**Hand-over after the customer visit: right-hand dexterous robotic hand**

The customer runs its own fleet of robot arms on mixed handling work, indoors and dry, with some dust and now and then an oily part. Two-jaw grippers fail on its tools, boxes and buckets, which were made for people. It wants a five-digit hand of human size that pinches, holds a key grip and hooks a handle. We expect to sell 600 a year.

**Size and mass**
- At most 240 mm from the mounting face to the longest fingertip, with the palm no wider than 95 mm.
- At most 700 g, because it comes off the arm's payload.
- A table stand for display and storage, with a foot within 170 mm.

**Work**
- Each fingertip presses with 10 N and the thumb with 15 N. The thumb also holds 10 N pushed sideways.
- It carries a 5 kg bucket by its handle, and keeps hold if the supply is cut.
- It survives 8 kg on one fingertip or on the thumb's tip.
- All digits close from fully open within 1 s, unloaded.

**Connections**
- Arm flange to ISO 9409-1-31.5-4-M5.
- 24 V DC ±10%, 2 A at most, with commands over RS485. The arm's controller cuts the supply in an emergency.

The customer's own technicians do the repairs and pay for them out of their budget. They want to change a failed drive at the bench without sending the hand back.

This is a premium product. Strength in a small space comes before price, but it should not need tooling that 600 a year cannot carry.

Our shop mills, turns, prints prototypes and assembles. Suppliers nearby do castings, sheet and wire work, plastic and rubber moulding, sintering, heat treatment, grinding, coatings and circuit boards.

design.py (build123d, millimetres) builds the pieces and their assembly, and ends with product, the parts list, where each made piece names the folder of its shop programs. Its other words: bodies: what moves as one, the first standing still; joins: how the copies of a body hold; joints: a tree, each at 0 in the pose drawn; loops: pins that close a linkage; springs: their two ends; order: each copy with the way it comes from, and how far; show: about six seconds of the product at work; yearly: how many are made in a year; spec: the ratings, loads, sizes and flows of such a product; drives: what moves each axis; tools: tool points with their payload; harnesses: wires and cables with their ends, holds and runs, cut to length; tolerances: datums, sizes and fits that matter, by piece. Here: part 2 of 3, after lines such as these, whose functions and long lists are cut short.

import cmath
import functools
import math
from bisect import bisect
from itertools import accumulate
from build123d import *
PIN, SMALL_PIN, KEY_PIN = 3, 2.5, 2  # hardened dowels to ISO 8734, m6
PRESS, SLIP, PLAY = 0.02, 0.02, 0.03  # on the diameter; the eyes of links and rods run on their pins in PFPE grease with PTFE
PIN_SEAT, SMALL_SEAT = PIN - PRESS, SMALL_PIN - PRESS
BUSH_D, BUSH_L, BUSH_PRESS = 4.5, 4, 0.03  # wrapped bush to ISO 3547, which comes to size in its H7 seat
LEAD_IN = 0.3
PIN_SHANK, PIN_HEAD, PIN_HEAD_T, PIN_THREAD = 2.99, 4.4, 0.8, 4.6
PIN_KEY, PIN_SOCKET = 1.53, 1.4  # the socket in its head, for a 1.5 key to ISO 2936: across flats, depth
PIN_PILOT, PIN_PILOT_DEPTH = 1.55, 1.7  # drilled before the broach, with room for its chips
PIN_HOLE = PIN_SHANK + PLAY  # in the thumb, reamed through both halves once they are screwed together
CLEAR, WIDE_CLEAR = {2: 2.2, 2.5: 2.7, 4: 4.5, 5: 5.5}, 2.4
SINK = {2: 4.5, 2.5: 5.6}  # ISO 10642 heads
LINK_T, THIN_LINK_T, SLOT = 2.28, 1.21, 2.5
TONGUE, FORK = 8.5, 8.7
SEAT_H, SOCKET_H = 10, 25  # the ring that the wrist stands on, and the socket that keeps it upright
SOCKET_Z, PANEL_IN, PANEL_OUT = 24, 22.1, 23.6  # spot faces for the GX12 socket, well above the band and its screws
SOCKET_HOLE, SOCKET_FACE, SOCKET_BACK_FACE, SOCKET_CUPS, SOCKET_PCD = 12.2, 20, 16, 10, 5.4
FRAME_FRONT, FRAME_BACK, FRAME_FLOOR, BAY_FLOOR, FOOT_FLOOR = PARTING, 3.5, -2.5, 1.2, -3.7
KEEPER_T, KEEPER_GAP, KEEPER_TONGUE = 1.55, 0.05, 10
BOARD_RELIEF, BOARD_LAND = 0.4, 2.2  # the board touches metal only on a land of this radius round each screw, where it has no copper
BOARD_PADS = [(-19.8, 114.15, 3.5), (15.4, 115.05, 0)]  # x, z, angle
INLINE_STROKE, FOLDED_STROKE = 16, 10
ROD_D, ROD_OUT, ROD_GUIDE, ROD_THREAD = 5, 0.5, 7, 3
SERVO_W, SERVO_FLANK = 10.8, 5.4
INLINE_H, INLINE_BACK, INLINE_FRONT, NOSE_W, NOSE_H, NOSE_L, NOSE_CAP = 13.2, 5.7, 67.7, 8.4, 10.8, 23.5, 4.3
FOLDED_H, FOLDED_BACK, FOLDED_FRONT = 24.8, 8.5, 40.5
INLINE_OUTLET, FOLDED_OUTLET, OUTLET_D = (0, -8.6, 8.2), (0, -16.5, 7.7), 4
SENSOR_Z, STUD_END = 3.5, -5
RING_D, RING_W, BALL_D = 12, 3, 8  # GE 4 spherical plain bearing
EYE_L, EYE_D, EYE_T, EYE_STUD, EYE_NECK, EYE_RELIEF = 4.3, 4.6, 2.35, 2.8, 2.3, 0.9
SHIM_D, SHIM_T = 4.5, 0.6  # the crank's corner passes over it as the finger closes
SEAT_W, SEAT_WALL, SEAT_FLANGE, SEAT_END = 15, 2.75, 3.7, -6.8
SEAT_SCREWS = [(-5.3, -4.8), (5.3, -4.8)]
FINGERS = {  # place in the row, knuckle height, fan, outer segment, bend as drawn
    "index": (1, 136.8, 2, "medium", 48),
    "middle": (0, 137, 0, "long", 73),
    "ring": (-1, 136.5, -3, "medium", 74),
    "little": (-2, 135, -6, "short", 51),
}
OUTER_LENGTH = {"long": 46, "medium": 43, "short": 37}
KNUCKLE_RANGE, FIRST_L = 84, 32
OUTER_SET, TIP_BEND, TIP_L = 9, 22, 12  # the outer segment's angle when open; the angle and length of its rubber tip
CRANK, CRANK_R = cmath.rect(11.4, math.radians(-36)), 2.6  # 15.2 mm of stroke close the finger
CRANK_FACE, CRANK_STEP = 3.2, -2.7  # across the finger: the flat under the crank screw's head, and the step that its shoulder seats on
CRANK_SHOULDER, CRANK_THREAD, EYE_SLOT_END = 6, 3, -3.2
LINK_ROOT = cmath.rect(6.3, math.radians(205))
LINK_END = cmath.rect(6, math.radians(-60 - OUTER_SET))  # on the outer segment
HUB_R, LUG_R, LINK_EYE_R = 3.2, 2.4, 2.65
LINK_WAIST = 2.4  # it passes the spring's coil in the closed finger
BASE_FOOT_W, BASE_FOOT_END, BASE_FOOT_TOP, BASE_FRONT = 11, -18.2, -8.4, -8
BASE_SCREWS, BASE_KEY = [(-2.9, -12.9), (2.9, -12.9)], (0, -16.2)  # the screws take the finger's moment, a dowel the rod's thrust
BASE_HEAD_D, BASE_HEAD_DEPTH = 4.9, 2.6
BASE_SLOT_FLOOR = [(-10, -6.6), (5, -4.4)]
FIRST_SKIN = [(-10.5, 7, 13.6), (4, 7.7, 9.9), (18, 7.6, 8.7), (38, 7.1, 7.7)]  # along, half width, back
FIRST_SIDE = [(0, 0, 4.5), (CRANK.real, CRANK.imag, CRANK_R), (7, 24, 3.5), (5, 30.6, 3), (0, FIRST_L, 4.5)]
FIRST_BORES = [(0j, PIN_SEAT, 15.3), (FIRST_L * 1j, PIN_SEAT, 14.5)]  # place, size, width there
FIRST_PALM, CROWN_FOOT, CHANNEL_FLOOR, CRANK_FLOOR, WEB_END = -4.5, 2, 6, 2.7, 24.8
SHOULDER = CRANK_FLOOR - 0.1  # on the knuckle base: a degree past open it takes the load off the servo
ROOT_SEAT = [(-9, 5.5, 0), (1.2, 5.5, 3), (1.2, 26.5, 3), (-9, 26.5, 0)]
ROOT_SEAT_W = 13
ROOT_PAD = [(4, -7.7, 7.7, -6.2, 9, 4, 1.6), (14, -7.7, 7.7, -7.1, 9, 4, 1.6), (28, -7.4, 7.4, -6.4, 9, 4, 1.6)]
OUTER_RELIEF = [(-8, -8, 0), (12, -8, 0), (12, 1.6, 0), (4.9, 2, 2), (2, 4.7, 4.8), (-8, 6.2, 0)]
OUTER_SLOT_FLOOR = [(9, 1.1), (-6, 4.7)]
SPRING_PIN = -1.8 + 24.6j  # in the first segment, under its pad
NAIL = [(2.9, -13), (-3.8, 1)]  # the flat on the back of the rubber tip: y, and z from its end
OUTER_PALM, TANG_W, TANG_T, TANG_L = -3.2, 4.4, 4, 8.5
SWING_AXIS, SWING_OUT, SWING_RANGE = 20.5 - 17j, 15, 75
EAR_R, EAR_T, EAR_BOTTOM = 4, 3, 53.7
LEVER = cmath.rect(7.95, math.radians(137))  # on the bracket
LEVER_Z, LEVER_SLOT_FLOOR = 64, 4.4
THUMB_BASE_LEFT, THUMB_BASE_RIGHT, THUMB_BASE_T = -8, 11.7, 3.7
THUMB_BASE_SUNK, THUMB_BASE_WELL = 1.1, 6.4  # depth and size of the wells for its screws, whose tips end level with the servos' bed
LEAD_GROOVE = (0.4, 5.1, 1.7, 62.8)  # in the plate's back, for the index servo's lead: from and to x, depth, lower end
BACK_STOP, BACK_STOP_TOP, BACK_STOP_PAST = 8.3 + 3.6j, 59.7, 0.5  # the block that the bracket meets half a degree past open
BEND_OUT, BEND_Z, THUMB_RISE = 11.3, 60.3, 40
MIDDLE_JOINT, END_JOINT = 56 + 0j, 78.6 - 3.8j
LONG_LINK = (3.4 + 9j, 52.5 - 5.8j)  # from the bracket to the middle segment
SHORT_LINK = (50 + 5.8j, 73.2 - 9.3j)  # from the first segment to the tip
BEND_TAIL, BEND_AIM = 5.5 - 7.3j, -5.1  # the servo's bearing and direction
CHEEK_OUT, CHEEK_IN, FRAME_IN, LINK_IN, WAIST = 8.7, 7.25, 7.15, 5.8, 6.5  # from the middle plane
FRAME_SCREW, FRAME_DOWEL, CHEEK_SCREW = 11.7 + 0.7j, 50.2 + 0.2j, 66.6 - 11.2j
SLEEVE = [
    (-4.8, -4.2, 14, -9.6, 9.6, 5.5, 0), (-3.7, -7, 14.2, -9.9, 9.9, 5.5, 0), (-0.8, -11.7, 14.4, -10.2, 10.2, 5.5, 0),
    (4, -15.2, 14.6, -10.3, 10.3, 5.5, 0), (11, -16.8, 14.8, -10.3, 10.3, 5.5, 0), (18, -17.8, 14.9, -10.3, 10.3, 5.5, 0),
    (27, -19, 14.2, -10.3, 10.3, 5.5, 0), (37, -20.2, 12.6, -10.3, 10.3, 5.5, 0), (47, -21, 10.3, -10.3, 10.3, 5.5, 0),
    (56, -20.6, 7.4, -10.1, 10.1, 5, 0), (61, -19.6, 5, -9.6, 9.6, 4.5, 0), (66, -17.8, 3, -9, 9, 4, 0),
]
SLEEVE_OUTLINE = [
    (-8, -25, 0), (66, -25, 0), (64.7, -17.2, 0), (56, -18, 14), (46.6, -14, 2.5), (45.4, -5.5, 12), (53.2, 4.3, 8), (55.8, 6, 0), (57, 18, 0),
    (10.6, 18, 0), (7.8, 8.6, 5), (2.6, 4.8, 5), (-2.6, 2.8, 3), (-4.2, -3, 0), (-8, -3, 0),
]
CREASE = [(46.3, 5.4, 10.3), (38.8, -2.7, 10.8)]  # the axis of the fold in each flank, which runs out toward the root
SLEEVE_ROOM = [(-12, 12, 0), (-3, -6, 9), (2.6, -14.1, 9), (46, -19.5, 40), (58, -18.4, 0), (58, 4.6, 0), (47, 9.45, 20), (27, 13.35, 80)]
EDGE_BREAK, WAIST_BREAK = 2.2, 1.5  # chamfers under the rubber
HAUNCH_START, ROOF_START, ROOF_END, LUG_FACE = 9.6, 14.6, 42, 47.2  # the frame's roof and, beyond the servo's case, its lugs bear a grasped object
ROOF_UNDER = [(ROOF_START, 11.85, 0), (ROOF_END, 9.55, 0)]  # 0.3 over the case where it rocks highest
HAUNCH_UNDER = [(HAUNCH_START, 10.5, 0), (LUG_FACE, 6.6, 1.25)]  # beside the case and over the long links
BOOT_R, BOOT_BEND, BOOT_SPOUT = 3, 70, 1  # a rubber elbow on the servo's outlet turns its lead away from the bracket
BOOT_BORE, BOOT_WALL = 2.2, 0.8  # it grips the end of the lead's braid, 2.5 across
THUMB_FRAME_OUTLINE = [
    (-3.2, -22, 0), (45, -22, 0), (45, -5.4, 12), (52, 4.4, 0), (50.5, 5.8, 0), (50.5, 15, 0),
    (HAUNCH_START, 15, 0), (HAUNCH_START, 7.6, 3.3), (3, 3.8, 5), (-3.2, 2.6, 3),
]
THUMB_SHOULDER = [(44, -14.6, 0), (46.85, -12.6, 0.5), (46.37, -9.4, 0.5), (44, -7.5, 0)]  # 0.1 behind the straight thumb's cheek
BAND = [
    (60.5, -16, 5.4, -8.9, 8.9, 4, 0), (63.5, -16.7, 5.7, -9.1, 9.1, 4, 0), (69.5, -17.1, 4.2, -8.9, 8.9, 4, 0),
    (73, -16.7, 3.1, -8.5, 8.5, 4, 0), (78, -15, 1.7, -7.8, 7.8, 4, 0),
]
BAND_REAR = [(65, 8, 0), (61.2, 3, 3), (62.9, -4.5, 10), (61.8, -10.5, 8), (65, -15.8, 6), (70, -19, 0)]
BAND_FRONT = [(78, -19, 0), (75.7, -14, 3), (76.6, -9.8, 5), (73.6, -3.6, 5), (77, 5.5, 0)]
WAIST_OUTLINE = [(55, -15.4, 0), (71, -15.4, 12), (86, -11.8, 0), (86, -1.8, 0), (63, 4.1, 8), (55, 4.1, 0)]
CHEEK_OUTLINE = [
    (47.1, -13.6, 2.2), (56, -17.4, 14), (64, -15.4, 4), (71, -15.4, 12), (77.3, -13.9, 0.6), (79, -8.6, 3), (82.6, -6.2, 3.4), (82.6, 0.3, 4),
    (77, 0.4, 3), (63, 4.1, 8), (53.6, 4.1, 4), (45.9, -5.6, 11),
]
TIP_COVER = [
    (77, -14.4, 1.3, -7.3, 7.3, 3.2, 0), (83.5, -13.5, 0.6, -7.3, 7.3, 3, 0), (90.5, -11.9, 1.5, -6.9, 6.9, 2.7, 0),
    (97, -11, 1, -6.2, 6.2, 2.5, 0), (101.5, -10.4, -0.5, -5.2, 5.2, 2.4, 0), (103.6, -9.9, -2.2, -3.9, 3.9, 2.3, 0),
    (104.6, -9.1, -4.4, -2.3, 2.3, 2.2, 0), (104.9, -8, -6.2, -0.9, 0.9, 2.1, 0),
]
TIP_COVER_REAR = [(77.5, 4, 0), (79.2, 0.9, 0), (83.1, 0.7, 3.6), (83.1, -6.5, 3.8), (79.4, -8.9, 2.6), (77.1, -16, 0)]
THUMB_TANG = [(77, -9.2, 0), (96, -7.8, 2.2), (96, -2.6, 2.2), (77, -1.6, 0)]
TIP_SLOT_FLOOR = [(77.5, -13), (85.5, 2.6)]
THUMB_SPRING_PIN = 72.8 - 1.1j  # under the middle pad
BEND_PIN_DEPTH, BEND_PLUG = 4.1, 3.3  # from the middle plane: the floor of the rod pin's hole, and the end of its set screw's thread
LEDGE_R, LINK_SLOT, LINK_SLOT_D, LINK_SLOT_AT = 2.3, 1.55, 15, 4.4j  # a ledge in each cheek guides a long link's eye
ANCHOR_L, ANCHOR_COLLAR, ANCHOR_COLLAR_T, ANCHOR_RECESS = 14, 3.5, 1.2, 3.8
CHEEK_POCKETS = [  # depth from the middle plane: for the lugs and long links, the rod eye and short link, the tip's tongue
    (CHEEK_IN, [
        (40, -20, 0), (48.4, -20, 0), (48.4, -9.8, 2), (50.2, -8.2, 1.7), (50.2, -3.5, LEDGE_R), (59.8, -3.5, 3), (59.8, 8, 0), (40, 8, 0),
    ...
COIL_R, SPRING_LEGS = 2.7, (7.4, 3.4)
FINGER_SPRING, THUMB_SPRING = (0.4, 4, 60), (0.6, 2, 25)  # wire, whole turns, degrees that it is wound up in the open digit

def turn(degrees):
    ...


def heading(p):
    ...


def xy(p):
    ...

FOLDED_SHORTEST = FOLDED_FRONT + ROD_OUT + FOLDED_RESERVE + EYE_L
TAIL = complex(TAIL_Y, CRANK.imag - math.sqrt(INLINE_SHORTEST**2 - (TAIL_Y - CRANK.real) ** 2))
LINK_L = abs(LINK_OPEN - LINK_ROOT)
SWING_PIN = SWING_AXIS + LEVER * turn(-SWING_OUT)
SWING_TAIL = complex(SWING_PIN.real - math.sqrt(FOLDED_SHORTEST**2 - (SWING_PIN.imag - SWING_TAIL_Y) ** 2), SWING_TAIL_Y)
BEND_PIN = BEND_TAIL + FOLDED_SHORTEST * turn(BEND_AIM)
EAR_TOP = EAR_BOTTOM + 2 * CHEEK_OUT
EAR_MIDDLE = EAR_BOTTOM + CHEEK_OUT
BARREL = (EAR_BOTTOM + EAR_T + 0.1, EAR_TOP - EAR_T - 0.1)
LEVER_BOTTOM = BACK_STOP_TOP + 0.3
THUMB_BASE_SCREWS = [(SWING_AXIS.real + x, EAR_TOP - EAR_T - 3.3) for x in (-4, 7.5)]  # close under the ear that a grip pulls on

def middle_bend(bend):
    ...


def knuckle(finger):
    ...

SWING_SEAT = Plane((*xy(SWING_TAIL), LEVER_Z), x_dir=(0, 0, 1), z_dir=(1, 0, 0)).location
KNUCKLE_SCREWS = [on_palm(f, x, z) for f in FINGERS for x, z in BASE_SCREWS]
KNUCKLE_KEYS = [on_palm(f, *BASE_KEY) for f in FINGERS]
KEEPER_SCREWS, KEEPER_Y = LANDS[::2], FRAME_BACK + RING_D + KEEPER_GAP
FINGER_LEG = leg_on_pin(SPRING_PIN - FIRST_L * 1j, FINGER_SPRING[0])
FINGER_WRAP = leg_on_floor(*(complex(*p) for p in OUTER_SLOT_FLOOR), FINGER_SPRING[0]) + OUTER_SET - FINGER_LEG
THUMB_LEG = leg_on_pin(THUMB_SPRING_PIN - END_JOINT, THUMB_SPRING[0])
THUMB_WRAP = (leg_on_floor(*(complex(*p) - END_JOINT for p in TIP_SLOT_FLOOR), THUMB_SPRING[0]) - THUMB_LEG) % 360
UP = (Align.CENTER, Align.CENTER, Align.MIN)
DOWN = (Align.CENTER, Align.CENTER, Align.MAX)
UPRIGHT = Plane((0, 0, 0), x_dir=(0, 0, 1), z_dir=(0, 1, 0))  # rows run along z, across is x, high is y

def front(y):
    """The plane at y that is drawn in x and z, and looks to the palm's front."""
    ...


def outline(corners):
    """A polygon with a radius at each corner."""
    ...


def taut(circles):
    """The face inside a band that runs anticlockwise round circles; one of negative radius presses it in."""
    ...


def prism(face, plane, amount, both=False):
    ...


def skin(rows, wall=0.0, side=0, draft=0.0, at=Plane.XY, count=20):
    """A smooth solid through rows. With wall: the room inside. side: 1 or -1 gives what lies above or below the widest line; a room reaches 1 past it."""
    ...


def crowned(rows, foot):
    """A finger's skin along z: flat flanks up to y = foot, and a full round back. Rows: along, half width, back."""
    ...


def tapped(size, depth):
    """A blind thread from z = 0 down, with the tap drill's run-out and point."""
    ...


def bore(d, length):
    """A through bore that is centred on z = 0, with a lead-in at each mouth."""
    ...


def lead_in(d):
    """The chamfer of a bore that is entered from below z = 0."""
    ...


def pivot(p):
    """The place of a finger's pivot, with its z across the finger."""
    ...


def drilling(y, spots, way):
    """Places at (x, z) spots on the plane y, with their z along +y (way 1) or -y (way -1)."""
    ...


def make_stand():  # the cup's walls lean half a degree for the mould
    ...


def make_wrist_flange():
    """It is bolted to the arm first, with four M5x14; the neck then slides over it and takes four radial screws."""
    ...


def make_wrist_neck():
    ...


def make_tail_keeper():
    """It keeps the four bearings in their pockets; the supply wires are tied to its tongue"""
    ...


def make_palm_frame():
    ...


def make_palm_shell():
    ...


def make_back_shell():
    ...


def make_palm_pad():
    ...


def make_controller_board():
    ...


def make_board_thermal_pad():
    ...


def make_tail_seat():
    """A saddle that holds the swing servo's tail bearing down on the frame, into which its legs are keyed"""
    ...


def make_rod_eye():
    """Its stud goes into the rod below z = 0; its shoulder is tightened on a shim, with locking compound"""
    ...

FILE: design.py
def torsion_spring(wire, wrap):
    """Its first leg leaves the coil on +x, the second wrap degrees further round."""
    rise = coil_pitch(wire) * wrap / 360
    with BuildPart() as spring:
        Cylinder(COIL_R + wire / 2 + 0.01, rise + wire + 0.02)
        Hole(COIL_R - wire / 2 - 0.01)
        for angle, side, length in zip((0, wrap), (-1, 1), SPRING_LEGS):
            with Locations(Rot(0, 0, angle) * Pos(COIL_R, 0, side * rise / 2) * Rot(-90 * side, 0, 0)):
                Cylinder(wire / 2, length, align=UP)
    return spring.part


def coil_pitch(wire):
    return wire + 0.01


def finger_winding(finger):
    """Wire, degrees of coil and degrees wound up, as the spring sits in that finger. All four are the same spring when free."""
    (wire, turns, preload), bend = FINGER_SPRING, middle_bend(FINGERS[finger][4])
    return wire, 360 * turns + FINGER_WRAP + bend, preload + bend


def thumb_winding():
    wire, turns, preload = THUMB_SPRING
    return wire, 360 * turns + THUMB_WRAP, preload


def make_finger_spring_half_bent():
    return torsion_spring(*finger_winding("index")[:2])


def make_finger_spring_closed():
    return torsion_spring(*finger_winding("middle")[:2])


def make_thumb_spring():
    return torsion_spring(*thumb_winding()[:2])


def headed_pin(grip):
    """Its head lies under z = 0; an M2 screw in its other end keeps it in, and is tightened against a key in the head."""
    with BuildPart() as pin:
        Cylinder(PIN_HEAD / 2, PIN_HEAD_T, align=DOWN)
        Cylinder(PIN_SHANK / 2, grip, align=UP)
        rims = pin.edges().filter_by(GeomType.CIRCLE).sort_by(Axis.Z)
        chamfer([rims[0], rims[-1]], 0.2)
        with Locations((0, 0, grip)):
            add(tapped(2, PIN_THREAD), mode=Mode.SUBTRACT)
        with BuildSketch(Plane.XY.offset(-PIN_HEAD_T)):
            RegularPolygon(PIN_KEY / 2, 6, major_radius=False)
        extrude(amount=PIN_SOCKET, mode=Mode.SUBTRACT)
        with BuildSketch(Plane.XZ):
            r, floor = PIN_PILOT / 2, PIN_PILOT_DEPTH - PIN_HEAD_T
            Polygon((0, -PIN_HEAD_T), (r, -PIN_HEAD_T), (r, floor), (0, floor + 0.6 * r), align=None)
        revolve(axis=Axis.Z, mode=Mode.SUBTRACT)
    return pin.part


def make_thumb_pin():
    return headed_pin(2 * CHEEK_OUT)


def make_thumb_end_pin():
    return headed_pin(2 * WAIST)


def make_anchor_pin():
    """The long links' pivot: pressed into the bracket's horn up to its collar, so that both ends pass inside the thumb's frame."""
    with BuildPart() as pin:
        Cylinder(PIN / 2, ANCHOR_L)
        chamfer(pin.edges().filter_by(GeomType.CIRCLE), 0.1)
        with Locations((0, 0, LINK_IN - 0.1)):
            Cylinder(ANCHOR_COLLAR / 2, ANCHOR_COLLAR_T, align=DOWN)
    return pin.part


# ---- Fingers
def make_knuckle_base():
    with BuildPart() as base:
        with BuildSketch(Plane.YZ):
            add(taut([(SHOULDER, BASE_FOOT_TOP, 0), (SHOULDER + 1.25, -2.3, -1.25), (0, 0, HUB_R), (*xy(LINK_ROOT), LUG_R), (BASE_FRONT, BASE_FOOT_TOP, 0)]))
            add(outline([
                (BASE_FRONT, BASE_FOOT_END, 1), (FOOT_FLOOR, BASE_FOOT_END, 0.3), (FOOT_FLOOR, BASE_FOOT_TOP, 1.25),
                (0, BASE_FOOT_TOP, 0), (0, -6, 0), (BASE_FRONT, BASE_FOOT_TOP, 0),
            ]))
        extrude(amount=BASE_FOOT_W / 2, both=True)
        with Locations(*[(side * (TONGUE / 2 + 2), 0, BASE_FOOT_TOP - 0.6) for side in (-1, 1)]):
            Box(4, 24, 16, align=UP, mode=Mode.SUBTRACT)
        for p, d in ((0j, BUSH_D), (LINK_ROOT, SMALL_SEAT)):
            with Locations(pivot(p)):
                add(bore(d, TONGUE), mode=Mode.SUBTRACT)
        with BuildSketch(Plane.YZ):
            Polygon(*BASE_SLOT_FLOOR, (5, 5), (-10, 5), align=None)
        extrude(amount=SLOT / 2, both=True, mode=Mode.SUBTRACT)
        with Locations(*drilling(FOOT_FLOOR, BASE_SCREWS, 1)):
            Hole(2.5 / 2)
        with Locations(*drilling(FOOT_FLOOR, [BASE_KEY], 1)):
            Hole((KEY_PIN - PRESS) / 2)
    return base.part


def make_first_segment():
    with BuildPart() as segment:
        add(crowned(FIRST_SKIN, CROWN_FOOT))
        with BuildSketch(Plane.YZ):
            add(taut(FIRST_SIDE))
        extrude(amount=10, both=True, mode=Mode.INTERSECT)
        for p, d, wide in FIRST_BORES:
            with Locations(pivot(p)):
                add(bore(d, wide), mode=Mode.SUBTRACT)
        with Locations(pivot(SPRING_PIN)):
            add(bore(SMALL_SEAT, ROOT_SEAT_W), mode=Mode.SUBTRACT)
        with Locations(pivot(CRANK)):
            Hole(2 / 2)
            with Locations((0, 0, CRANK_STEP)):
                Cylinder(SMALL_PIN / 2, 10, align=UP, mode=Mode.SUBTRACT)
            with Locations(Pos(0, 0, CRANK_FACE) * Rot(180, 0, 0)):
                add(lead_in(SMALL_PIN), mode=Mode.SUBTRACT)
        with BuildSketch(Plane.YZ.offset(CRANK_FACE)):
            with Locations(xy(CRANK * (1 + 0.7 / abs(CRANK)))):
                Rectangle(8, 20, rotation=heading(CRANK))
        extrude(amount=5, mode=Mode.SUBTRACT)
        for floor, half, z0, z1, r in [
            (CRANK_FLOOR, FORK / 2, -12, 0, 0),
            (CHANNEL_FLOOR, FORK / 2, -3.1, 40, 1.24),
            (12, FORK / 2, WEB_END, 42, 1.7),
            (CHANNEL_FLOOR, ROD_D / 2 + 0.15, -12, 0, 0),
            (14, SLOT / 2, -12, EYE_SLOT_END, 0),
        ]:
            with BuildSketch(front(floor)):
                add(outline([(-half, z0, r), (half, z0, r), (half, z1, r), (-half, z1, r)]))
            extrude(amount=20, mode=Mode.SUBTRACT)
        for side in (-1, 1):
            with BuildSketch(Plane.YZ.offset(side * ROOT_SEAT_W / 2)):
                add(outline(ROOT_SEAT))
            extrude(amount=side * 3, mode=Mode.SUBTRACT)
    return segment.part


@functools.cache
def root_pad_outside():
    (_, start, _), (edge, _, r), (_, end, _), _ = ROOT_SEAT
    with BuildPart() as outside:
        add(skin(ROOT_PAD, side=-1, at=UPRIGHT, count=7))
        with BuildSketch(Plane.YZ):
            add(outline([
                (-8, start + 5.6, 0), (FIRST_PALM + 0.6, start + 4.4, 2), (-2.2, start + 0.1, 0), (edge - 0.1, start + 0.1, r),
                (edge - 0.1, end - 0.1, r), (-2.2, end - 0.1, 0), (FIRST_PALM + 0.6, end - 1.6, 2), (-8, end - 3.2, 0),
            ]))
        extrude(amount=10, both=True, mode=Mode.INTERSECT)
    return outside.part


def root_pad_room():
    return prism(outline([(FIRST_PALM, 0, 0), (5, 0, 0), (5, FIRST_L, 0), (FIRST_PALM, FIRST_L, 0)]), Plane.YZ, ROOT_SEAT_W / 2, True)


def make_root_pad():
    with BuildPart() as pad:
        add(root_pad_outside())
        add(root_pad_room(), mode=Mode.SUBTRACT)
    return pad.part


def tip_way():
    return 1j * turn(TIP_BEND)


@functools.cache
def outer_body(length):
    """What of an outer segment lies inside its rubber: the flat palm face, the round nose and the tang."""
    nose = length - TIP_L
    root = complex(OUTER_PALM + TANG_T / 2 + 0.1, nose - 2.5)
    with BuildPart() as body:
        with BuildSketch(front(OUTER_PALM)):
            add(outline([(-9, -12, 0), (9, -12, 0), (5.7, nose, 4.4), (-5.7, nose, 4.4)]))
        extrude(amount=-16)
        with BuildSketch(Plane.YZ):
            add(taut([(*xy(root), TANG_T / 2), (*xy(root + TANG_L * tip_way()), TANG_T / 2 - 0.2)]))
        extrude(amount=TANG_W / 2, both=True)
    return body.part


def outer_segment(length):
    nose = length - TIP_L
    with BuildPart() as segment:
        add(crowned([(-2, 6.3, 7.2), (nose / 2, 6, 6.3), (nose + 1, 5.6, 3.5)], -1.5))
        with Locations((0, -4, nose - 4)):
            Box(TANG_W, 12, 20, align=UP)
        add(outer_body(length), mode=Mode.INTERSECT)
        with BuildSketch(Plane.YZ):  # room for the cheeks of the first segment
            add(outline(OUTER_RELIEF))
        extrude(amount=10, both=True, mode=Mode.SUBTRACT)
        with BuildSketch(Plane.YZ):
            add(taut([(0, 0, HUB_R), (*xy(LINK_END), LUG_R), (2.6, -1.6, 3.4), (4.6, 8, 0), (OUTER_PALM, 8, 0)]))
        extrude(amount=TONGUE / 2, both=True)
        for p, d in ((0j, BUSH_D), (LINK_END, SMALL_SEAT)):
            with Locations(pivot(p)):
                add(bore(d, TONGUE), mode=Mode.SUBTRACT)
        with BuildSketch(Plane.YZ):
            Polygon((-6, -10), (9, -10), *OUTER_SLOT_FLOOR, align=None)
        extrude(amount=SLOT / 2, both=True, mode=Mode.SUBTRACT)
    return segment.part


@functools.cache
def fingertip_outside(length):
    nose = length - TIP_L
    rows = [
        (6, -5.9, 5.9, -4.9, 3, 3, -1.6),
        (11, -6.1, 6.1, -6.1, 3.4, 3, -1.6),
        (nose - 3, -5.65, 5.65, -6.5, 3.8, 3, -1.6),
        (length - 9, -5.4, 5.4, -8.2, 1.3, (3.6, 2.6), -3.1),
        (length - 5, -5, 5, -9.1, -0.6, (3.6, 2.4), -4.5),
        (length - 2, -4.2, 4.2, -8.9, -2.2, (3, 2.3), -5.4),
        (length - 0.5, -2.7, 2.7, -7.8, -3.6, 2.3, -5.7),
        (length, -0.9, 0.9, -6.5, -5, 2.1, -5.75),
    ]
    with BuildPart() as outside:
        add(skin(rows, at=UPRIGHT, count=26))
        with BuildSketch(Plane.YZ):
            (y0, z0), (y1, z1) = NAIL
            add(outline([(y0, length + z0, 0), (6, length + z0, 0), (6, length + z1, 0), (y1, length + z1, 0)]))
        extrude(amount=8, both=True, mode=Mode.SUBTRACT)
    return outside.part


def fingertip(length):
    with BuildPart() as tip:
        add(fingertip_outside(length))
        add(outer_body(length), mode=Mode.SUBTRACT)
    return tip.part


def make_outer_segment_long():
    return outer_segment(OUTER_LENGTH["long"])


def make_outer_segment_medium():
    return outer_segment(OUTER_LENGTH["medium"])


def make_outer_segment_short():
    return outer_segment(OUTER_LENGTH["short"])


def make_fingertip_long():
    return fingertip(OUTER_LENGTH["long"])


def make_fingertip_medium():
    return fingertip(OUTER_LENGTH["medium"])


def make_fingertip_short():
    return fingertip(OUTER_LENGTH["short"])


def straight_link(length, eye, waist, pin, thick):
    with BuildPart() as link:
        with BuildSketch() as plan:
            with Locations((length / 2, 0)):
                Rectangle(length, waist)
            with Locations((0, 0), (length, 0)):
                Circle(eye)
            fillet(plan.vertices().filter_by_position(Axis.X, 0.1, length - 0.1), 3)
            with Locations((0, 0), (length, 0)):
                Circle((pin + PLAY) / 2, mode=Mode.SUBTRACT)
        extrude(amount=thick)
    return link.part


def make_finger_link():
    return straight_link(LINK_L, LINK_EYE_R, LINK_WAIST, SMALL_PIN, LINK_T)


# ---- Thumb
def make_thumb_base():
    """Origin on the swing axis."""
    back = FRAME_FLOOR - SWING_AXIS.imag
    plate = back - THUMB_BASE_T
    x0, x1, deep, end = LEAD_GROOVE
    with BuildPart() as base:
        with BuildSketch(front(back)):
            Polygon(
                (THUMB_BASE_LEFT, EAR_BOTTOM), (BACK_STOP.real, EAR_BOTTOM), (BACK_STOP.real, BACK_STOP_TOP),
                (THUMB_BASE_RIGHT, BACK_STOP_TOP), (THUMB_BASE_RIGHT, EAR_TOP), (THUMB_BASE_LEFT, EAR_TOP), align=None,
            )
        extrude(amount=THUMB_BASE_T)
        with BuildSketch(Plane.XY.offset(EAR_BOTTOM), Plane.XY.offset(EAR_TOP - EAR_T)):
            add(outline([
                (-5.7, back, 0), (-5.7, plate, 0), (-EAR_R, plate, 1.65), (-EAR_R, -EAR_R, EAR_R),
                (EAR_R, -EAR_R, EAR_R), (EAR_R, plate, 1.65), (5.7, plate, 0), (5.7, back, 0),
            ]))
        extrude(amount=EAR_T)
        with BuildSketch(Plane.XY.offset(EAR_BOTTOM)):
            add(outline([(-5.7, back, 0), (-5.7, plate, 0), (-EAR_R, plate, 1.65), (-EAR_R, BACK_STOP.imag, 0), (*xy(BACK_STOP), 0), (BACK_STOP.real, back, 0)]))
        extrude(amount=BACK_STOP_TOP - EAR_BOTTOM)
        with BuildSketch(Plane.XY.offset(end)):
            add(outline([(x0, back - deep, 1.65), (x1, back - deep, 1.65), (x1, back + 1, 0), (x0, back + 1, 0)]))
        extrude(amount=EAR_TOP - end, mode=Mode.SUBTRACT)
        with Locations((0, 0, EAR_MIDDLE)):
            Hole(PIN_HOLE / 2)
        with Locations((0, 0, EAR_BOTTOM)):
            add(lead_in(PIN_HOLE), mode=Mode.SUBTRACT)
        rim = plate + THUMB_BASE_SUNK - (THUMB_BASE_WELL - SINK[2.5]) / 2
        with Locations(*drilling(rim, [(x - SWING_AXIS.real, z) for x, z in THUMB_BASE_SCREWS], -1)):
            CounterSinkHole(CLEAR[2.5] / 2, THUMB_BASE_WELL / 2, 5, 90)
    return base.part


def make_swing_bracket():
    """Origin on the swing axis, x toward the thumb."""
    bottom, top = BARREL
    hub = complex(BEND_OUT, BEND_Z)
    horn = hub + LONG_LINK[0] * turn(THUMB_RISE)
    half, throat = LINK_IN - 0.1, (4.45 + 1.6j) * turn(heading(LEVER))
    body = [(0, 0, HUB_R), (6, 1 - half, 1), (16, -half, 0), (16, half, 0)]
    along = turn(SWING_OUT - BACK_STOP_PAST)
    heel = complex(3, BACK_STOP.imag) * along
    with BuildPart() as bracket:
        with BuildSketch(Plane.XY.offset(bottom)):  # its foot has the flat that meets the back stop
            add(taut([*body, (*xy(heel + along * (half - heel.imag) / along.imag), 0), (*xy(heel), 0)]))
        extrude(amount=LEVER_BOTTOM - bottom)
        with BuildSketch(Plane.XY.offset(LEVER_BOTTOM)):  # the lever is hooked round the servo's rod
            add(taut([*body, (4, half + 4, -4), (*xy(LEVER), 2.3), (*xy(throat), -1.25)]))
        extrude(amount=20)
        with BuildSketch(Plane.XZ):
            add(taut([(-12, bottom, 0), (4, bottom, 0), (*xy(hub), HUB_R), (*xy(horn), 2.7), (4, top + 1.3, -1.3), (-12, top, 0)]))
        extrude(amount=12, both=True, mode=Mode.INTERSECT)
        with Locations(*drilling(0, [xy(hub)], 1)):
            Cylinder(HUB_R, 2 * FRAME_IN - 0.2)
            add(bore(BUSH_D, 2 * FRAME_IN - 0.2), mode=Mode.SUBTRACT)
        with Locations(*drilling(0, [xy(horn)], 1)):
            add(bore(PIN_SEAT, 2 * half), mode=Mode.SUBTRACT)
        with Locations(*drilling(-half, [xy(horn)], 1)):
            Cylinder(ANCHOR_RECESS / 2, ANCHOR_COLLAR_T, align=UP, mode=Mode.SUBTRACT)
        for p, d, low in ((0j, BUSH_D, bottom), (LEVER, SMALL_SEAT, LEVER_BOTTOM)):
            with Locations((*xy(p), (low + top) / 2)):
                add(bore(d, top - low), mode=Mode.SUBTRACT)
        with Locations(Rot(0, 0, heading(LEVER)) * Pos(LEVER_SLOT_FLOOR + 5, 0, LEVER_Z)):
            Box(10, 24, SLOT, mode=Mode.SUBTRACT)
    return bracket.part


def broken_prism(corners, half, size):
    with BuildPart() as solid:
        add(prism(outline(corners), Plane.XY, half, True))
        chamfer(solid.edges().group_by(Axis.Z)[0] + solid.edges().group_by(Axis.Z)[-1], size)
    return solid.part


@functools.cache
def sleeve_room():
    return broken_prism(SLEEVE_ROOM, CHEEK_OUT, EDGE_BREAK)


@functools.cache
def waist():
    return broken_prism(WAIST_OUTLINE, WAIST, WAIST_BREAK)


BEND_SERVO = Plane((*xy(BEND_TAIL), 0), x_dir=(0, 0, 1), z_dir=(*xy(turn(BEND_AIM)), 0)).location
BOOT_NECK = Pos(0, BOOT_R) * Rot(0, 0, BOOT_BEND) * Pos(0, -BOOT_R)


def beside_servo(along, across, r=0):
    return (*xy(BEND_TAIL + complex(along, across) * turn(BEND_AIM)), r)

@functools.cache
def thumb_frame_half():
    """Half of a box round the servo, with the seat of its bearing and the lug of the middle joint"""
    anchor = SHORT_LINK[0]
    pad = BALL_D / 2 + 0.1
    with BuildPart() as half:
        with BuildSketch(Plane.XY.offset(FRAME_IN)):
            add(outline(THUMB_FRAME_OUTLINE))
        extrude(amount=CHEEK_OUT - FRAME_IN)
        with BuildSketch():
            add(outline([beside_servo(2.2, -12), beside_servo(45, -12), beside_servo(45, -6.4), beside_servo(2.2, -5.8)]))
            with Locations(xy(FRAME_SCREW)):
                Circle(2)
            add(outline([*ROOF_UNDER, (ROOF_END, 15, 0), (ROOF_START, 15, 0)]))
        extrude(amount=FRAME_IN)
        for floor, corners in ((LINK_IN, [*HAUNCH_UNDER, (LUG_FACE, 5, 0)]), (SLOT / 2, [(LUG_FACE, 5, 0)])):
            with BuildSketch(Plane.XY.offset(floor)):
                add(outline([*corners, (FRAME_DOWEL.real - 2, FRAME_DOWEL.imag, 0), (anchor.real + 1, 5, 0), (anchor.real + 1, 15, 0), (corners[0][0], 15, 0)]))
            extrude(amount=FRAME_IN - floor)
        with BuildSketch(Plane.XY.offset(pad)):
            add(outline([beside_servo(-3.2, -12), beside_servo(3, -12), beside_servo(3, 5.4, 1), beside_servo(-1.4, 5.4, 0.5), beside_servo(-3.2, 3.2, 0.5)]))
        extrude(amount=FRAME_IN - pad)
        add(sleeve_room(), mode=Mode.INTERSECT)
        add(prism(outline(THUMB_FRAME_OUTLINE), Plane.XY, CHEEK_OUT), mode=Mode.INTERSECT)
        with BuildSketch(Plane.XY.offset(SLOT / 2)):
            add(taut([(*xy(FRAME_DOWEL), 2.2), (*xy(MIDDLE_JOINT), HUB_R), (*xy(anchor), LUG_R)]))
        extrude(amount=FRAME_IN - SLOT / 2)
        with BuildSketch(Plane.XY.offset(FRAME_IN)):
            add(taut([(*xy(anchor), LUG_R), (41, 4, 3)]))
            add(outline(THUMB_SHOULDER))
        extrude(amount=CHEEK_OUT - FRAME_IN)
        with Locations(BEND_SERVO):
            Cylinder(RING_D / 2, RING_W + 0.05, mode=Mode.SUBTRACT)
        with Locations((0, 0), xy(anchor)):
            Hole(PIN_HOLE / 2)
        with Locations((*xy(MIDDLE_JOINT), (FRAME_IN + SLOT / 2) / 2)):
            add(bore(BUSH_D, FRAME_IN - SLOT / 2), mode=Mode.SUBTRACT)
    return half.part


def make_thumb_frame_front():
    with BuildPart() as frame:
        add(thumb_frame_half())
        with Locations((*xy(FRAME_SCREW), CHEEK_OUT)):
            CounterSinkHole(CLEAR[2] / 2, SINK[2] / 2, 10, 90)
        with Locations(xy(FRAME_DOWEL)):
            Hole((SMALL_PIN + SLIP) / 2)
        with Locations((0, 0, FRAME_IN), (*xy(SHORT_LINK[0]), SLOT / 2)):
            add(lead_in(PIN_HOLE), mode=Mode.SUBTRACT)
    return frame.part


def make_thumb_frame_back():
    with BuildPart() as frame:
        mirror(thumb_frame_half(), Plane.XY)
        with Locations(xy(FRAME_SCREW)):
            Hole(2 / 2)
        with Locations(xy(FRAME_DOWEL)):
            Hole(SMALL_SEAT / 2)
        with Locations((0, 0, -CHEEK_OUT), (*xy(SHORT_LINK[0]), -CHEEK_OUT)):
            add(lead_in(PIN_HOLE), mode=Mode.SUBTRACT)
    return frame.part


@functools.cache
def sleeve_outside():
    with BuildPart() as outside:
        add(skin(SLEEVE, count=24))
        with BuildSketch():
            add(outline(SLEEVE_OUTLINE))
            with Locations((0, 0), xy(SHORT_LINK[0])):
                Circle(PIN_HEAD / 2 + 0.1, mode=Mode.SUBTRACT)
        extrude(amount=12, both=True, mode=Mode.INTERSECT)
        for side in (-1, 1):
            start, end = (Vector(x, y, side * z) for x, y, z in CREASE)
            with BuildSketch(Plane(start, x_dir=end - start, z_dir=(end - start).cross(Vector(0, 0, side)))):
                long = (end - start).length
                add(outline([(0, 0, 0), (long, 0, 0), (long, 0.65, 0.6), (0, 0.65, 0.6)]))
            revolve(axis=Axis(start, end - start), mode=Mode.SUBTRACT)
    return outside.part


@functools.cache
def sleeve_inside():
    with BuildPart() as inside:
        add(sleeve_room())
        with BuildSketch():  # the lugs of the middle joint
            add(taut([(*xy(MIDDLE_JOINT), HUB_R + 0.1), (*xy(SHORT_LINK[0]), 2.45), (40, 5, 3)]))
        extrude(amount=CHEEK_OUT, both=True)
        with Locations((ROOF_START - 6.3, 14, 0)):  # gaps for the servo's lead and for the short link
            Box(12, 8, 6)
        with Locations((55, 8, 0)):
            Box(14, 8, SLOT + 0.7)
    return inside.part


def make_thumb_sleeve():
    with BuildPart() as sleeve:
        add(sleeve_outside())
        add(sleeve_inside(), mode=Mode.SUBTRACT)
    return sleeve.part


def boot_form(wall, stem=0):
    """The boot's passage, grown by a wall. Origin on the servo's outlet, from which the lead comes along x."""
    with BuildPart() as form:
        with BuildSketch(Plane.YZ.offset(wall)):
            Circle(OUTLET_D / 2 + wall)
        extrude(amount=FOLDED_OUTLET[2] - FOLDED_BACK - wall - stem)
        with BuildSketch(Plane.YZ):
            Circle(BOOT_BORE / 2 + wall)
        revolve(axis=Axis((0, BOOT_R, 0), (0, 0, 1)), revolution_arc=BOOT_BEND)
        with BuildSketch(Plane(BOOT_NECK * Plane.YZ.location)):
            Circle(BOOT_BORE / 2 + wall)
        extrude(amount=BOOT_SPOUT)
    return form.part


def make_lead_boot():
    with BuildPart() as boot:
        add(boot_form(BOOT_WALL))
        add(boot_form(0), mode=Mode.SUBTRACT)
    return boot.part


@functools.cache
def thumb_cheek_half():
    """Half of the middle segment: a bright cheek, and the waist that carries the rubber band and the end joint."""
    with BuildPart() as half:
        add(waist())
        with BuildSketch():
            add(outline([(40, 8, 0), *((x - 0.1, y, r) for x, y, r in BAND_REAR), (40, -19, 0)]))
        extrude(amount=CHEEK_OUT)
        add(prism(outline(CHEEK_OUTLINE), Plane.XY, CHEEK_OUT), mode=Mode.INTERSECT)
        for depth, corners in CHEEK_POCKETS:
            with BuildSketch():
                add(outline(corners))
            extrude(amount=depth, mode=Mode.SUBTRACT)
        with BuildSketch(Plane.XY.offset(CHEEK_IN)):
            with Locations(xy(LONG_LINK[1] + LINK_SLOT_AT - LINK_SLOT_D / 2)):
                SlotCenterToCenter(LINK_SLOT_D, LINK_SLOT_D)
        extrude(amount=-LINK_SLOT, mode=Mode.SUBTRACT)
        with Locations(xy(MIDDLE_JOINT), xy(LONG_LINK[1]), xy(END_JOINT)):
            Hole(PIN_HOLE / 2)
    return half.part


def make_thumb_cheek_front():
    with BuildPart() as cheek:
        add(thumb_cheek_half())
        with Locations((*xy(CHEEK_SCREW), WAIST)):
            CounterSinkHole(CLEAR[2] / 2, SINK[2] / 2, 10, 90)
        with Locations(xy(BEND_PIN)):
            Hole((SMALL_PIN + SLIP) / 2, BEND_PIN_DEPTH)
        with Locations(xy(THUMB_SPRING_PIN)):
            Hole((SMALL_PIN + SLIP) / 2)
        with Locations((*xy(MIDDLE_JOINT), CHEEK_IN), (*xy(LONG_LINK[1]), SLOT / 2), (*xy(END_JOINT), FORK / 2)):
            add(lead_in(PIN_HOLE), mode=Mode.SUBTRACT)
    return cheek.part


def make_thumb_cheek_back():
    with BuildPart() as cheek:
        mirror(thumb_cheek_half(), Plane.XY)
        with Locations(xy(CHEEK_SCREW)):
            Hole(2 / 2)
        with Locations(xy(BEND_PIN)):
            Hole((SMALL_PIN + SLIP) / 2)
        with Locations(xy(THUMB_SPRING_PIN)):
            Hole(SMALL_SEAT / 2)
        with Locations((*xy(BEND_PIN), -BEND_PLUG)):
            Cylinder(3 / 2, CHEEK_OUT, align=DOWN, mode=Mode.SUBTRACT)
        with Locations((*xy(MIDDLE_JOINT), -CHEEK_OUT), (*xy(LONG_LINK[1]), -CHEEK_OUT), (*xy(END_JOINT), -WAIST)):
            add(lead_in(PIN_HOLE), mode=Mode.SUBTRACT)
    return cheek.part


@functools.cache
def band_outside():
    with BuildPart() as outside:
        add(skin(BAND, count=9))
        add(prism(outline(BAND_REAR + BAND_FRONT), Plane.XY, 12, True), mode=Mode.INTERSECT)
    return outside.part


@functools.cache
def band_inside():
    with BuildPart() as inside:
        add(waist())
        with Locations((61, 5, 0)):  # the short link rises through this gap as the thumb curls
            Box(12, 8, SLOT + 0.7)
    return inside.part


def make_thumb_middle_pad():
    with BuildPart() as pad:
        add(band_outside())
        add(band_inside(), mode=Mode.SUBTRACT)
    return pad.part


def thumb_tang():
    return prism(outline(THUMB_TANG), Plane.XY, TONGUE / 2, True)


def make_thumb_tip_core():
    with BuildPart() as core:
        add(thumb_tang())
        with BuildSketch():
            add(taut([(*xy(END_JOINT), HUB_R), (*xy(SHORT_LINK[1]), LUG_R), (77.2, -8, 1.5)]))
        extrude(amount=TONGUE / 2, both=True)
        for p, d in ((END_JOINT, BUSH_D), (SHORT_LINK[1], SMALL_SEAT)):
            with Locations(xy(p)):
                add(bore(d, TONGUE), mode=Mode.SUBTRACT)
        with BuildSketch():
            Polygon((66, -13), *TIP_SLOT_FLOOR, (66, 4), align=None)
        extrude(amount=SLOT / 2, both=True, mode=Mode.SUBTRACT)
    return core.part


@functools.cache
def tip_cover_outside():
    with BuildPart() as outside:
        add(skin(TIP_COVER, count=22))
        add(prism(outline([*TIP_COVER_REAR, (110, -16, 0), (110, 4, 0)]), Plane.XY, 12, True), mode=Mode.INTERSECT)
    return outside.part


def make_thumb_tip_cover():
    with BuildPart() as cover:
        add(tip_cover_outside())
        add(thumb_tang(), mode=Mode.SUBTRACT)
    return cover.part


def make_thumb_long_link():
    return straight_link(abs(LONG_LINK[1] - LONG_LINK[0]), 2.9, 3.2, PIN, THIN_LINK_T)


def make_thumb_short_link():
    """Bowed round the pin of the middle joint"""
    length = abs(SHORT_LINK[1] - SHORT_LINK[0])
    with BuildPart() as link:
        with BuildSketch():
            add(taut([(0, 0, 2.6), (8.3, -4.6, -5), (length, 0, 2.3), (9, -6.4, 10)]))
            Circle((PIN + PLAY) / 2, mode=Mode.SUBTRACT)
            with Locations((length, 0)):
                Circle((SMALL_PIN + PLAY) / 2, mode=Mode.SUBTRACT)
        extrude(amount=LINK_T)
    return link.part


# ---- Bought units
def servo_tail():
    """The force sensor's stud, with the bearing's ball and its nut."""
    with BuildPart() as tail:
        Sphere(BALL_D / 2 - 0.02)
        Box(BALL_D, BALL_D, 5, mode=Mode.INTERSECT)
        Cylinder(2.5, SENSOR_Z, align=UP)
        Cylinder(1.5, -STUD_END, align=DOWN)
        with BuildSketch(Plane.XY.offset(-2.5)):
            RegularPolygon(2.5, 6, major_radius=False, rotation=30)
        extrude(amount=-1.8)
    return tail.part


def rod_way(face, stroke):
    """The rod's guide, and the room in which its square nut runs from stop to stop."""
    inside = stroke + ROD_GUIDE - ROD_OUT
    with BuildPart() as way:
        with Locations((0, 0, face)):
            Cylinder(ROD_D / 2 + 0.02, inside, align=DOWN)
        with Locations((0, 0, face - inside - 0.05)):
            Box(6.06, 6.06, stroke + 2.1, align=UP)
    return way.part


def make_inline_servo():
    middle, nose, step = SERVO_FLANK - INLINE_H / 2, SERVO_FLANK - 1 - NOSE_H / 2, INLINE_FRONT - NOSE_L
    with BuildPart() as case:
        with BuildSketch(Plane((0, middle, SENSOR_Z))):
            RectangleRounded(SERVO_W, INLINE_H, 2.5)
        extrude(amount=step - 2 - SENSOR_Z)
        with BuildSketch(Plane((0, middle, step - 2))):
            RectangleRounded(SERVO_W, INLINE_H, 2.5)
        with BuildSketch(Plane((0, nose, step))):
            RectangleRounded(NOSE_W, NOSE_H, 1.5)
        loft(ruled=True)
        with BuildSketch(Plane((0, nose, step))):
            RectangleRounded(NOSE_W, NOSE_H, 1.5)
        extrude(amount=NOSE_L)
        ribs = [(INLINE_BACK + 9.4 + 2 * k, 0.9, 0.5) for k in range(6)]
        seams = [(INLINE_BACK + z, 0.2, 0.15) for z in (0, 8, 23.5, 32)]
        for z, wide, deep in ribs + seams:
            with BuildSketch(Plane((0, middle, z))):
                Rectangle(20, 20)
                RectangleRounded(SERVO_W - 2 * deep, INLINE_H - 2 * deep, 2.5 - deep, mode=Mode.SUBTRACT)
            extrude(amount=wide, mode=Mode.SUBTRACT)
        with BuildSketch(Plane((0, nose, INLINE_FRONT - NOSE_CAP))):
            Rectangle(20, 20)
            RectangleRounded(NOSE_W - 0.3, NOSE_H - 0.3, 1.35, mode=Mode.SUBTRACT)
        extrude(amount=0.2, mode=Mode.SUBTRACT)
        with BuildSketch(Plane((0, nose, INLINE_FRONT))):  # the heads of the cap's four screws
            with GridLocations(NOSE_W - 2.2, NOSE_H - 2.2, 2, 2):
                RectangleRounded(2.3, 2.3, 0.8)
                Circle(0.8, mode=Mode.SUBTRACT)
                RegularPolygon(0.4, 6)
        extrude(amount=-0.6, mode=Mode.SUBTRACT)
        with Locations(Pos(INLINE_OUTLET) * Rot(90, 0, 0)):
            Cylinder(OUTLET_D / 2, 1.5, align=DOWN)
        add(servo_tail())
        add(rod_way(INLINE_FRONT, INLINE_STROKE), mode=Mode.SUBTRACT)
    return case.part


def make_folded_servo():
    middle = SERVO_FLANK - FOLDED_H / 2
    with BuildPart() as case:
        with BuildSketch(Plane((0, middle, FOLDED_BACK))):
            RectangleRounded(SERVO_W, FOLDED_H, 2.5)
        extrude(amount=FOLDED_FRONT - 1 - FOLDED_BACK)
        with BuildSketch(Plane.XY.offset(SENSOR_Z)):
            RectangleRounded(SERVO_W, SERVO_W, 2.5)
        extrude(amount=FOLDED_FRONT - SENSOR_Z)
        for k in range(6):
            with BuildSketch(Plane((0, middle, FOLDED_BACK + 9 + 2 * k))):
                Rectangle(20, 30)
                RectangleRounded(SERVO_W - 1, FOLDED_H - 1, 2, mode=Mode.SUBTRACT)
            extrude(amount=0.9, mode=Mode.SUBTRACT)
        with Locations(FOLDED_OUTLET):
            Cylinder(OUTLET_D / 2, 1.5, align=UP)
        add(servo_tail())
        add(rod_way(FOLDED_FRONT, FOLDED_STROKE), mode=Mode.SUBTRACT)
    return case.part


def make_servo_rod(stroke):
    with BuildPart() as rod:
        Cylinder(ROD_D / 2, stroke + ROD_GUIDE, align=DOWN)
        with Locations((0, 0, -stroke - ROD_GUIDE)):
            Box(6, 6, 2, align=UP)
        add(tapped(3, ROD_THREAD), mode=Mode.SUBTRACT)
    return rod.part


def make_tail_bearing():
    with BuildPart() as ring:
        Cylinder(RING_D / 2, RING_W)
        chamfer(ring.edges().filter_by(GeomType.CIRCLE), 0.3)
        Sphere(BALL_D / 2, mode=Mode.SUBTRACT)
    return ring.part


def make_socket():
    """GX12 panel socket: the back of the panel is z = 0, the plug comes from +z."""
    with BuildPart() as socket:
        Cylinder(6, 9.5, align=UP)
        chamfer(socket.edges().sort_by(Axis.Z)[-1], 0.4)
        Cylinder(7.5, 2, align=DOWN)
        Cylinder(6, 6.5, align=DOWN)
        with Locations((0, 0, 1)):
            Cylinder(4.8, 9, align=UP, mode=Mode.SUBTRACT)
        with Locations((0, 4.8, 1)):
            Box(2.2, 1.2, 9, align=UP, mode=Mode.SUBTRACT)
        with Locations((0, 0, -SOCKET_CUPS)):
            with PolarLocations(SOCKET_PCD / 2, 4, 45):
                Cylinder(0.5, 17.5, align=UP)
    return socket.part


def make_socket_nut():
    with BuildPart() as nut:
        with BuildSketch():
            RegularPolygon(7, 6, major_radius=False)
            Circle(6, mode=Mode.SUBTRACT)
        extrude(amount=2)
    return nut.part


def make_dowel(d, length):
    with BuildPart() as pin:
        Cylinder(d / 2, length, align=UP)
        chamfer(pin.edges().filter_by(GeomType.CIRCLE), d / 10)
    return pin.part


def make_bush():
    with BuildPart() as bush:
        Cylinder((BUSH_D + BUSH_PRESS) / 2, BUSH_L, align=UP)
        chamfer(bush.edges().filter_by(GeomType.CIRCLE), LEAD_IN)
        Hole((PIN + PLAY) / 2)
    return bush.part


def make_eye_shim():
    """Picked within 0.125 of this thickness, so that the eye tightens square to its pin"""
    with BuildPart() as shim:
        Cylinder(SHIM_D / 2, SHIM_T, align=UP)
        Hole(3.05 / 2)
    return shim.part


def make_crank_screw():
    """Shoulder screw: the end of its shoulder is z = 0."""
    with BuildPart() as screw:
        Cylinder(1, CRANK_THREAD, align=DOWN)
        Cylinder((SMALL_PIN - 0.01) / 2, CRANK_SHOULDER, align=UP)
        with Locations((0, 0, CRANK_SHOULDER)):
            Cylinder(2.25, 2, align=UP)
        rims = screw.edges().filter_by(GeomType.CIRCLE).sort_by(Axis.Z)
        chamfer([rims[0], rims[-1]], 0.2)
        with BuildSketch(Plane.XY.offset(CRANK_SHOULDER + 2)):
            RegularPolygon(0.75, 6, major_radius=False)
        extrude(amount=-1.2, mode=Mode.SUBTRACT)
    return screw.part


def make_set_screw():
    with BuildPart() as screw:
        Cylinder(1.5, 4, align=DOWN)
        chamfer(screw.edges().sort_by(Axis.Z)[0], 0.5)
        with BuildSketch():
            RegularPolygon(0.75, 6, major_radius=False)
        extrude(amount=-2, mode=Mode.SUBTRACT)
    return screw.part


def make_insert():
    with BuildPart() as insert:
        Cylinder(1.5, 4, align=DOWN)
        Hole(1)
    return insert.part


def make_cap_screw(d, length):
    head, key = {2: (3.8, 1.5), 2.5: (4.5, 2), 4: (7, 3)}[d]
    with BuildPart() as screw:
        Cylinder(d / 2, length, align=DOWN)
        Cylinder(head / 2, d, align=UP)
        rims = screw.edges().filter_by(GeomType.CIRCLE).sort_by(Axis.Z)
        chamfer([rims[0], rims[-1]], d / 10)
        with BuildSketch(Plane.XY.offset(d)):
            RegularPolygon(key / 2, 6, major_radius=False)
        extrude(amount=-0.55 * d, mode=Mode.SUBTRACT)
    return screw.part


def make_sunk_screw(d, length):
    head, key = 2.24 * d, {2: 1.3, 2.5: 1.5}[d]
    with BuildPart() as screw:
        Cylinder(d / 2, length, align=DOWN)
        chamfer(screw.edges().sort_by(Axis.Z)[0], d / 10)
        Cone(d / 2, head / 2, (head - d) / 2, align=DOWN)
        with BuildSketch():
            RegularPolygon(key / 2, 6, major_radius=False)
        extrude(amount=-0.5 * d, mode=Mode.SUBTRACT)
    return screw.part


def make_pan_screw(length):
    with BuildPart() as screw:
        Cylinder(2, 1.6, align=UP)
        fillet(screw.edges().sort_by(Axis.Z)[-1], 0.9)
        Cylinder(1, length, align=DOWN)
        chamfer(screw.edges().sort_by(Axis.Z)[0], 0.24)
        with BuildSketch(Plane.XY.offset(1.6)):
            Rectangle(2, 0.5)
            Rectangle(0.5, 2)
        extrude(amount=-0.9, mode=Mode.SUBTRACT)
    return screw.part


# ---- Places
HAND = Pos(0, 0, SEAT_H)
BRACKET = HAND * Pos(*xy(SWING_AXIS)) * Rot(0, 0, -SWING_OUT)
THUMB = BRACKET * Pos(BEND_OUT, 0, BEND_Z) * Rot(90, 0, 0) * Rot(0, 0, THUMB_RISE)
SOCKET = HAND * Pos(0, PANEL_IN, SOCKET_Z) * Rot(-90, 0, 0)
BOARD = HAND * Pos(0, FRAME_FLOOR, 0) * Rot(90, 0, 0)
ACROSS = Rot(0, 90, 0)

BENDS = [finger[4] for finger in FINGERS.values()]
BASES = [HAND * knuckle(finger) for finger in FINGERS]
FIRSTS = [base * Rot(bend, 0, 0) for base, bend in zip(BASES, BENDS)]
OUTERS = [first * Pos(0, 0, FIRST_L) * Rot(OUTER_SET + middle_bend(bend), 0, 0) for first, bend in zip(FIRSTS, BENDS)]
LINK_ANGLES = [heading((FIRST_L * 1j + LINK_END * turn(OUTER_SET + middle_bend(bend))) * turn(bend) - LINK_ROOT) for bend in BENDS]
LINKS = [base * Pos(-LINK_T / 2, *xy(LINK_ROOT)) * Plane.YZ.location * Rot(0, 0, angle) for base, angle in zip(BASES, LINK_ANGLES)]

# Servos 1 to 4 drive the fingers, 5 swings the thumb, 6 bends it.
SERVOS = [base * Pos(0, *xy(TAIL)) * Rot(heading(CRANK * turn(bend) - TAIL) - 90, 0, 0) for base, bend in zip(BASES, BENDS)]
SERVOS.append(HAND * Pos(*xy(SWING_TAIL), LEVER_Z) * Rot(0, 0, heading(SWING_PIN - SWING_TAIL)) * Plane((0, 0, 0), x_dir=(0, -1, 0), z_dir=(1, 0, 0)).location)
SERVOS.append(THUMB * BEND_SERVO)
BOOT = SERVOS[5] * Plane(FOLDED_OUTLET, x_dir=(0, 0, -1), z_dir=(-1, 0, 0)).location
REACHES = [abs(CRANK * turn(bend) - TAIL) for bend in BENDS] + [FOLDED_SHORTEST] * 2
RODS = [servo * Pos(0, 0, reach - EYE_L) * Rot(0, 0, twist) for servo, reach, twist in zip(SERVOS, REACHES, (0, 0, 0, 0, 90, 0))]
SEATS = [base * Pos(0, *xy(TAIL)) for base in BASES] + [HAND * SWING_SEAT]

BUSHES = [place * Pos(x, 0, 0) * ACROSS for pair in zip(BASES, OUTERS) for place in pair for x in (-TONGUE / 2, TONGUE / 2 - BUSH_L)]
BUSHES += [BRACKET * Pos(0, 0, z) for z in (BARREL[0], BARREL[1] - BUSH_L)]
BUSHES += [THUMB * Pos(*xy(p), z) for p, half in ((0j, FRAME_IN - 0.1), (MIDDLE_JOINT, FRAME_IN), (END_JOINT, TONGUE / 2)) for z in (-half, half - BUSH_L)]
THUMB_PINS = [BRACKET * Pos(0, 0, EAR_BOTTOM)] + [THUMB * Pos(*xy(p), -CHEEK_OUT) for p in (0j, SHORT_LINK[0], MIDDLE_JOINT, LONG_LINK[1])]
SPRINGS = [first * Pos(0, 0, FIRST_L) * Plane.YZ.location * Rot(0, 0, FINGER_LEG) for first in FIRSTS] + [THUMB * Pos(*xy(END_JOINT)) * Rot(0, 0, THUMB_LEG)]
END_PIN = THUMB * Pos(*xy(END_JOINT), -WAIST)


def of_size(size):
    return [place for place, finger in zip(OUTERS, FINGERS.values()) if finger[3] == size]


def copies(piece, places):
    return [place * piece for place in places]


def in_hand(places):
    return [HAND * place for place in places]


if __name__ == "__main__":
    joint_pins = [place * Pos(-7, 0, 0) * ACROSS for pair in zip(FIRSTS, OUTERS) for place in pair]
    link_pins = [place * Pos(-4, *xy(p)) * ACROSS for pair in zip(BASES, OUTERS) for place, p in zip(pair, (LINK_ROOT, LINK_END))]
    link_pins += [THUMB * Pos(*xy(SHORT_LINK[1]), -4), THUMB * Pos(*xy(BEND_PIN), -4), BRACKET * Pos(*xy(LEVER), LEVER_Z - 4)]
    cross_pins = [first * Pos(-6, *xy(SPRING_PIN)) * ACROSS for first in FIRSTS] + [THUMB * Pos(*xy(p), -6) for p in (FRAME_DOWEL, THUMB_SPRING_PIN)]
    seat_screws = in_hand(drilling(KEEPER_Y + KEEPER_T, KEEPER_SCREWS, 1)) + [SEATS[4] * place for place in drilling(SEAT_FLANGE - RING_D / 2, SEAT_SCREWS, 1)]
    pin_screws = [pin * Pos(0, 0, 2 * CHEEK_OUT) for pin in THUMB_PINS] + [END_PIN * Pos(0, 0, 2 * WAIST)]
    long_links = [THUMB * Pos(*xy(LONG_LINK[0]), z) * Rot(0, 0, heading(LONG_LINK[1] - LONG_LINK[0])) for z in (-LINK_IN - THIN_LINK_T, LINK_IN)]
    half_screws = [THUMB * Pos(*xy(FRAME_SCREW), CHEEK_OUT), THUMB * Pos(*xy(CHEEK_SCREW), WAIST)]
    assembly = Compound(children=[
        Location() * make_stand(),  # Stand-1
        HAND * make_wrist_flange(),  # Wrist flange-1
        HAND * make_wrist_neck(),  # Wrist neck-1
        HAND * make_palm_frame(),  # Palm frame-1
        HAND * make_palm_shell(),  # Palm shell-1
        HAND * make_back_shell(),  # Back shell-1
        HAND * make_palm_pad(),  # Palm pad-1
        BOARD * make_controller_board(),  # Controller board-1
        *copies(make_board_thermal_pad(), [BOARD * Pos(x, z, -BOARD_RELIEF) * Rot(0, 0, angle) for x, z, angle in BOARD_PADS]),  # Board thermal pad
        SOCKET * make_socket(),  # Wrist socket-1
        SOCKET * Pos(0, 0, PANEL_OUT - PANEL_IN) * make_socket_nut(),  # Socket nut-1
        *copies(make_knuckle_base(), BASES),  # Knuckle base
        *copies(make_first_segment(), FIRSTS),  # First finger segment
        *copies(make_outer_segment_long(), of_size("long")),  # Outer finger segment long
        *copies(make_outer_segment_medium(), of_size("medium")),  # Outer finger segment medium
        *copies(make_outer_segment_short(), of_size("short")),  # Outer finger segment short
        *copies(make_fingertip_long(), of_size("long")),  # Fingertip long
        *copies(make_fingertip_medium(), of_size("medium")),  # Fingertip medium
        *copies(make_fingertip_short(), of_size("short")),  # Fingertip short
        *copies(make_root_pad(), FIRSTS),  # Finger root pad
        *copies(make_finger_link(), LINKS),  # Finger link
        *copies(make_inline_servo(), SERVOS[:4]),  # Inline servo
        *copies(make_servo_rod(INLINE_STROKE), RODS[:4]),  # Inline servo rod
        *copies(make_folded_servo(), SERVOS[4:]),  # Folded servo
        *copies(make_servo_rod(FOLDED_STROKE), RODS[4:]),  # Folded servo rod
        *copies(make_tail_bearing(), SEATS[:4]),  # Inline servo bearing
        *copies(make_tail_bearing(), [SEATS[4], SERVOS[5]]),  # Folded servo bearing
        *copies(make_rod_eye(), RODS),  # Rod eye
        *copies(make_eye_shim(), RODS),  # Eye shim
        HAND * make_tail_keeper(),  # Tail keeper-1
        SEATS[4] * make_tail_seat(),  # Tail seat-1
        HAND * Pos(*xy(SWING_AXIS)) * make_thumb_base(),  # Thumb base-1
        BRACKET * make_swing_bracket(),  # Swing bracket-1
        THUMB * make_thumb_frame_front(),  # Thumb frame front-1
        THUMB * make_thumb_frame_back(),  # Thumb frame back-1
        THUMB * make_thumb_sleeve(),  # Thumb sleeve-1
        BOOT * make_lead_boot(),  # Lead boot-1
        THUMB * make_thumb_cheek_front(),  # Thumb cheek front-1
        THUMB * make_thumb_cheek_back(),  # Thumb cheek back-1
        THUMB * make_thumb_middle_pad(),  # Thumb middle pad-1
        THUMB * make_thumb_tip_core(),  # Thumb tip core-1
        THUMB * make_thumb_tip_cover(),  # Thumb tip cover-1
        *copies(make_thumb_long_link(), long_links),  # Thumb long link
        THUMB * Pos(*xy(SHORT_LINK[0]), -LINK_T / 2) * Rot(0, 0, heading(SHORT_LINK[1] - SHORT_LINK[0])) * make_thumb_short_link(),  # Thumb short link-1
        THUMB * Pos(*xy(LONG_LINK[0])) * make_anchor_pin(),  # Anchor pin-1
        *copies(make_finger_spring_half_bent(), [SPRINGS[0], SPRINGS[3]]),  # Finger spring half bent
        *copies(make_finger_spring_closed(), SPRINGS[1:3]),  # Finger spring closed
        SPRINGS[4] * make_thumb_spring(),  # Thumb spring-1
        *copies(make_bush(), BUSHES),  # Bush
        *copies(make_thumb_pin(), THUMB_PINS),  # Thumb pin
        END_PIN * make_thumb_end_pin(),  # Thumb end pin-1
        *copies(make_dowel(PIN, 14), joint_pins),  # Joint pin
        *copies(make_dowel(SMALL_PIN, 8), link_pins),  # Link pin
        *copies(make_dowel(SMALL_PIN, 12), cross_pins),  # Cross pin
        *copies(make_dowel(KEY_PIN, 8), in_hand(drilling(BASE_FRONT, KNUCKLE_KEYS, 1))),  # Knuckle dowel
        *copies(make_crank_screw(), [first * Pos(CRANK_STEP, *xy(CRANK)) * ACROSS for first in FIRSTS]),  # Crank screw, thread lock
        THUMB * Pos(*xy(BEND_PIN), -8) * Rot(180, 0, 0) * make_set_screw(),  # Rod pin screw, thread lock-1
        *copies(make_pan_screw(4), pin_screws),  # Pin screw, thread lock
        *copies(make_cap_screw(2, 8), seat_screws),  # Seat screw, thread lock
        *copies(make_cap_screw(2.5, 6), in_hand(drilling(BAY_FLOOR - BASE_HEAD_DEPTH, KNUCKLE_SCREWS, 1))),  # Knuckle screw, thread lock
        *copies(make_sunk_screw(2, 12), half_screws),  # Thumb screw, thread lock
        *copies(make_sunk_screw(2.5, 6), in_hand(drilling(FRAME_FLOOR - THUMB_BASE_T + THUMB_BASE_SUNK, THUMB_BASE_SCREWS, -1))),  # Thumb base screw, thread lock
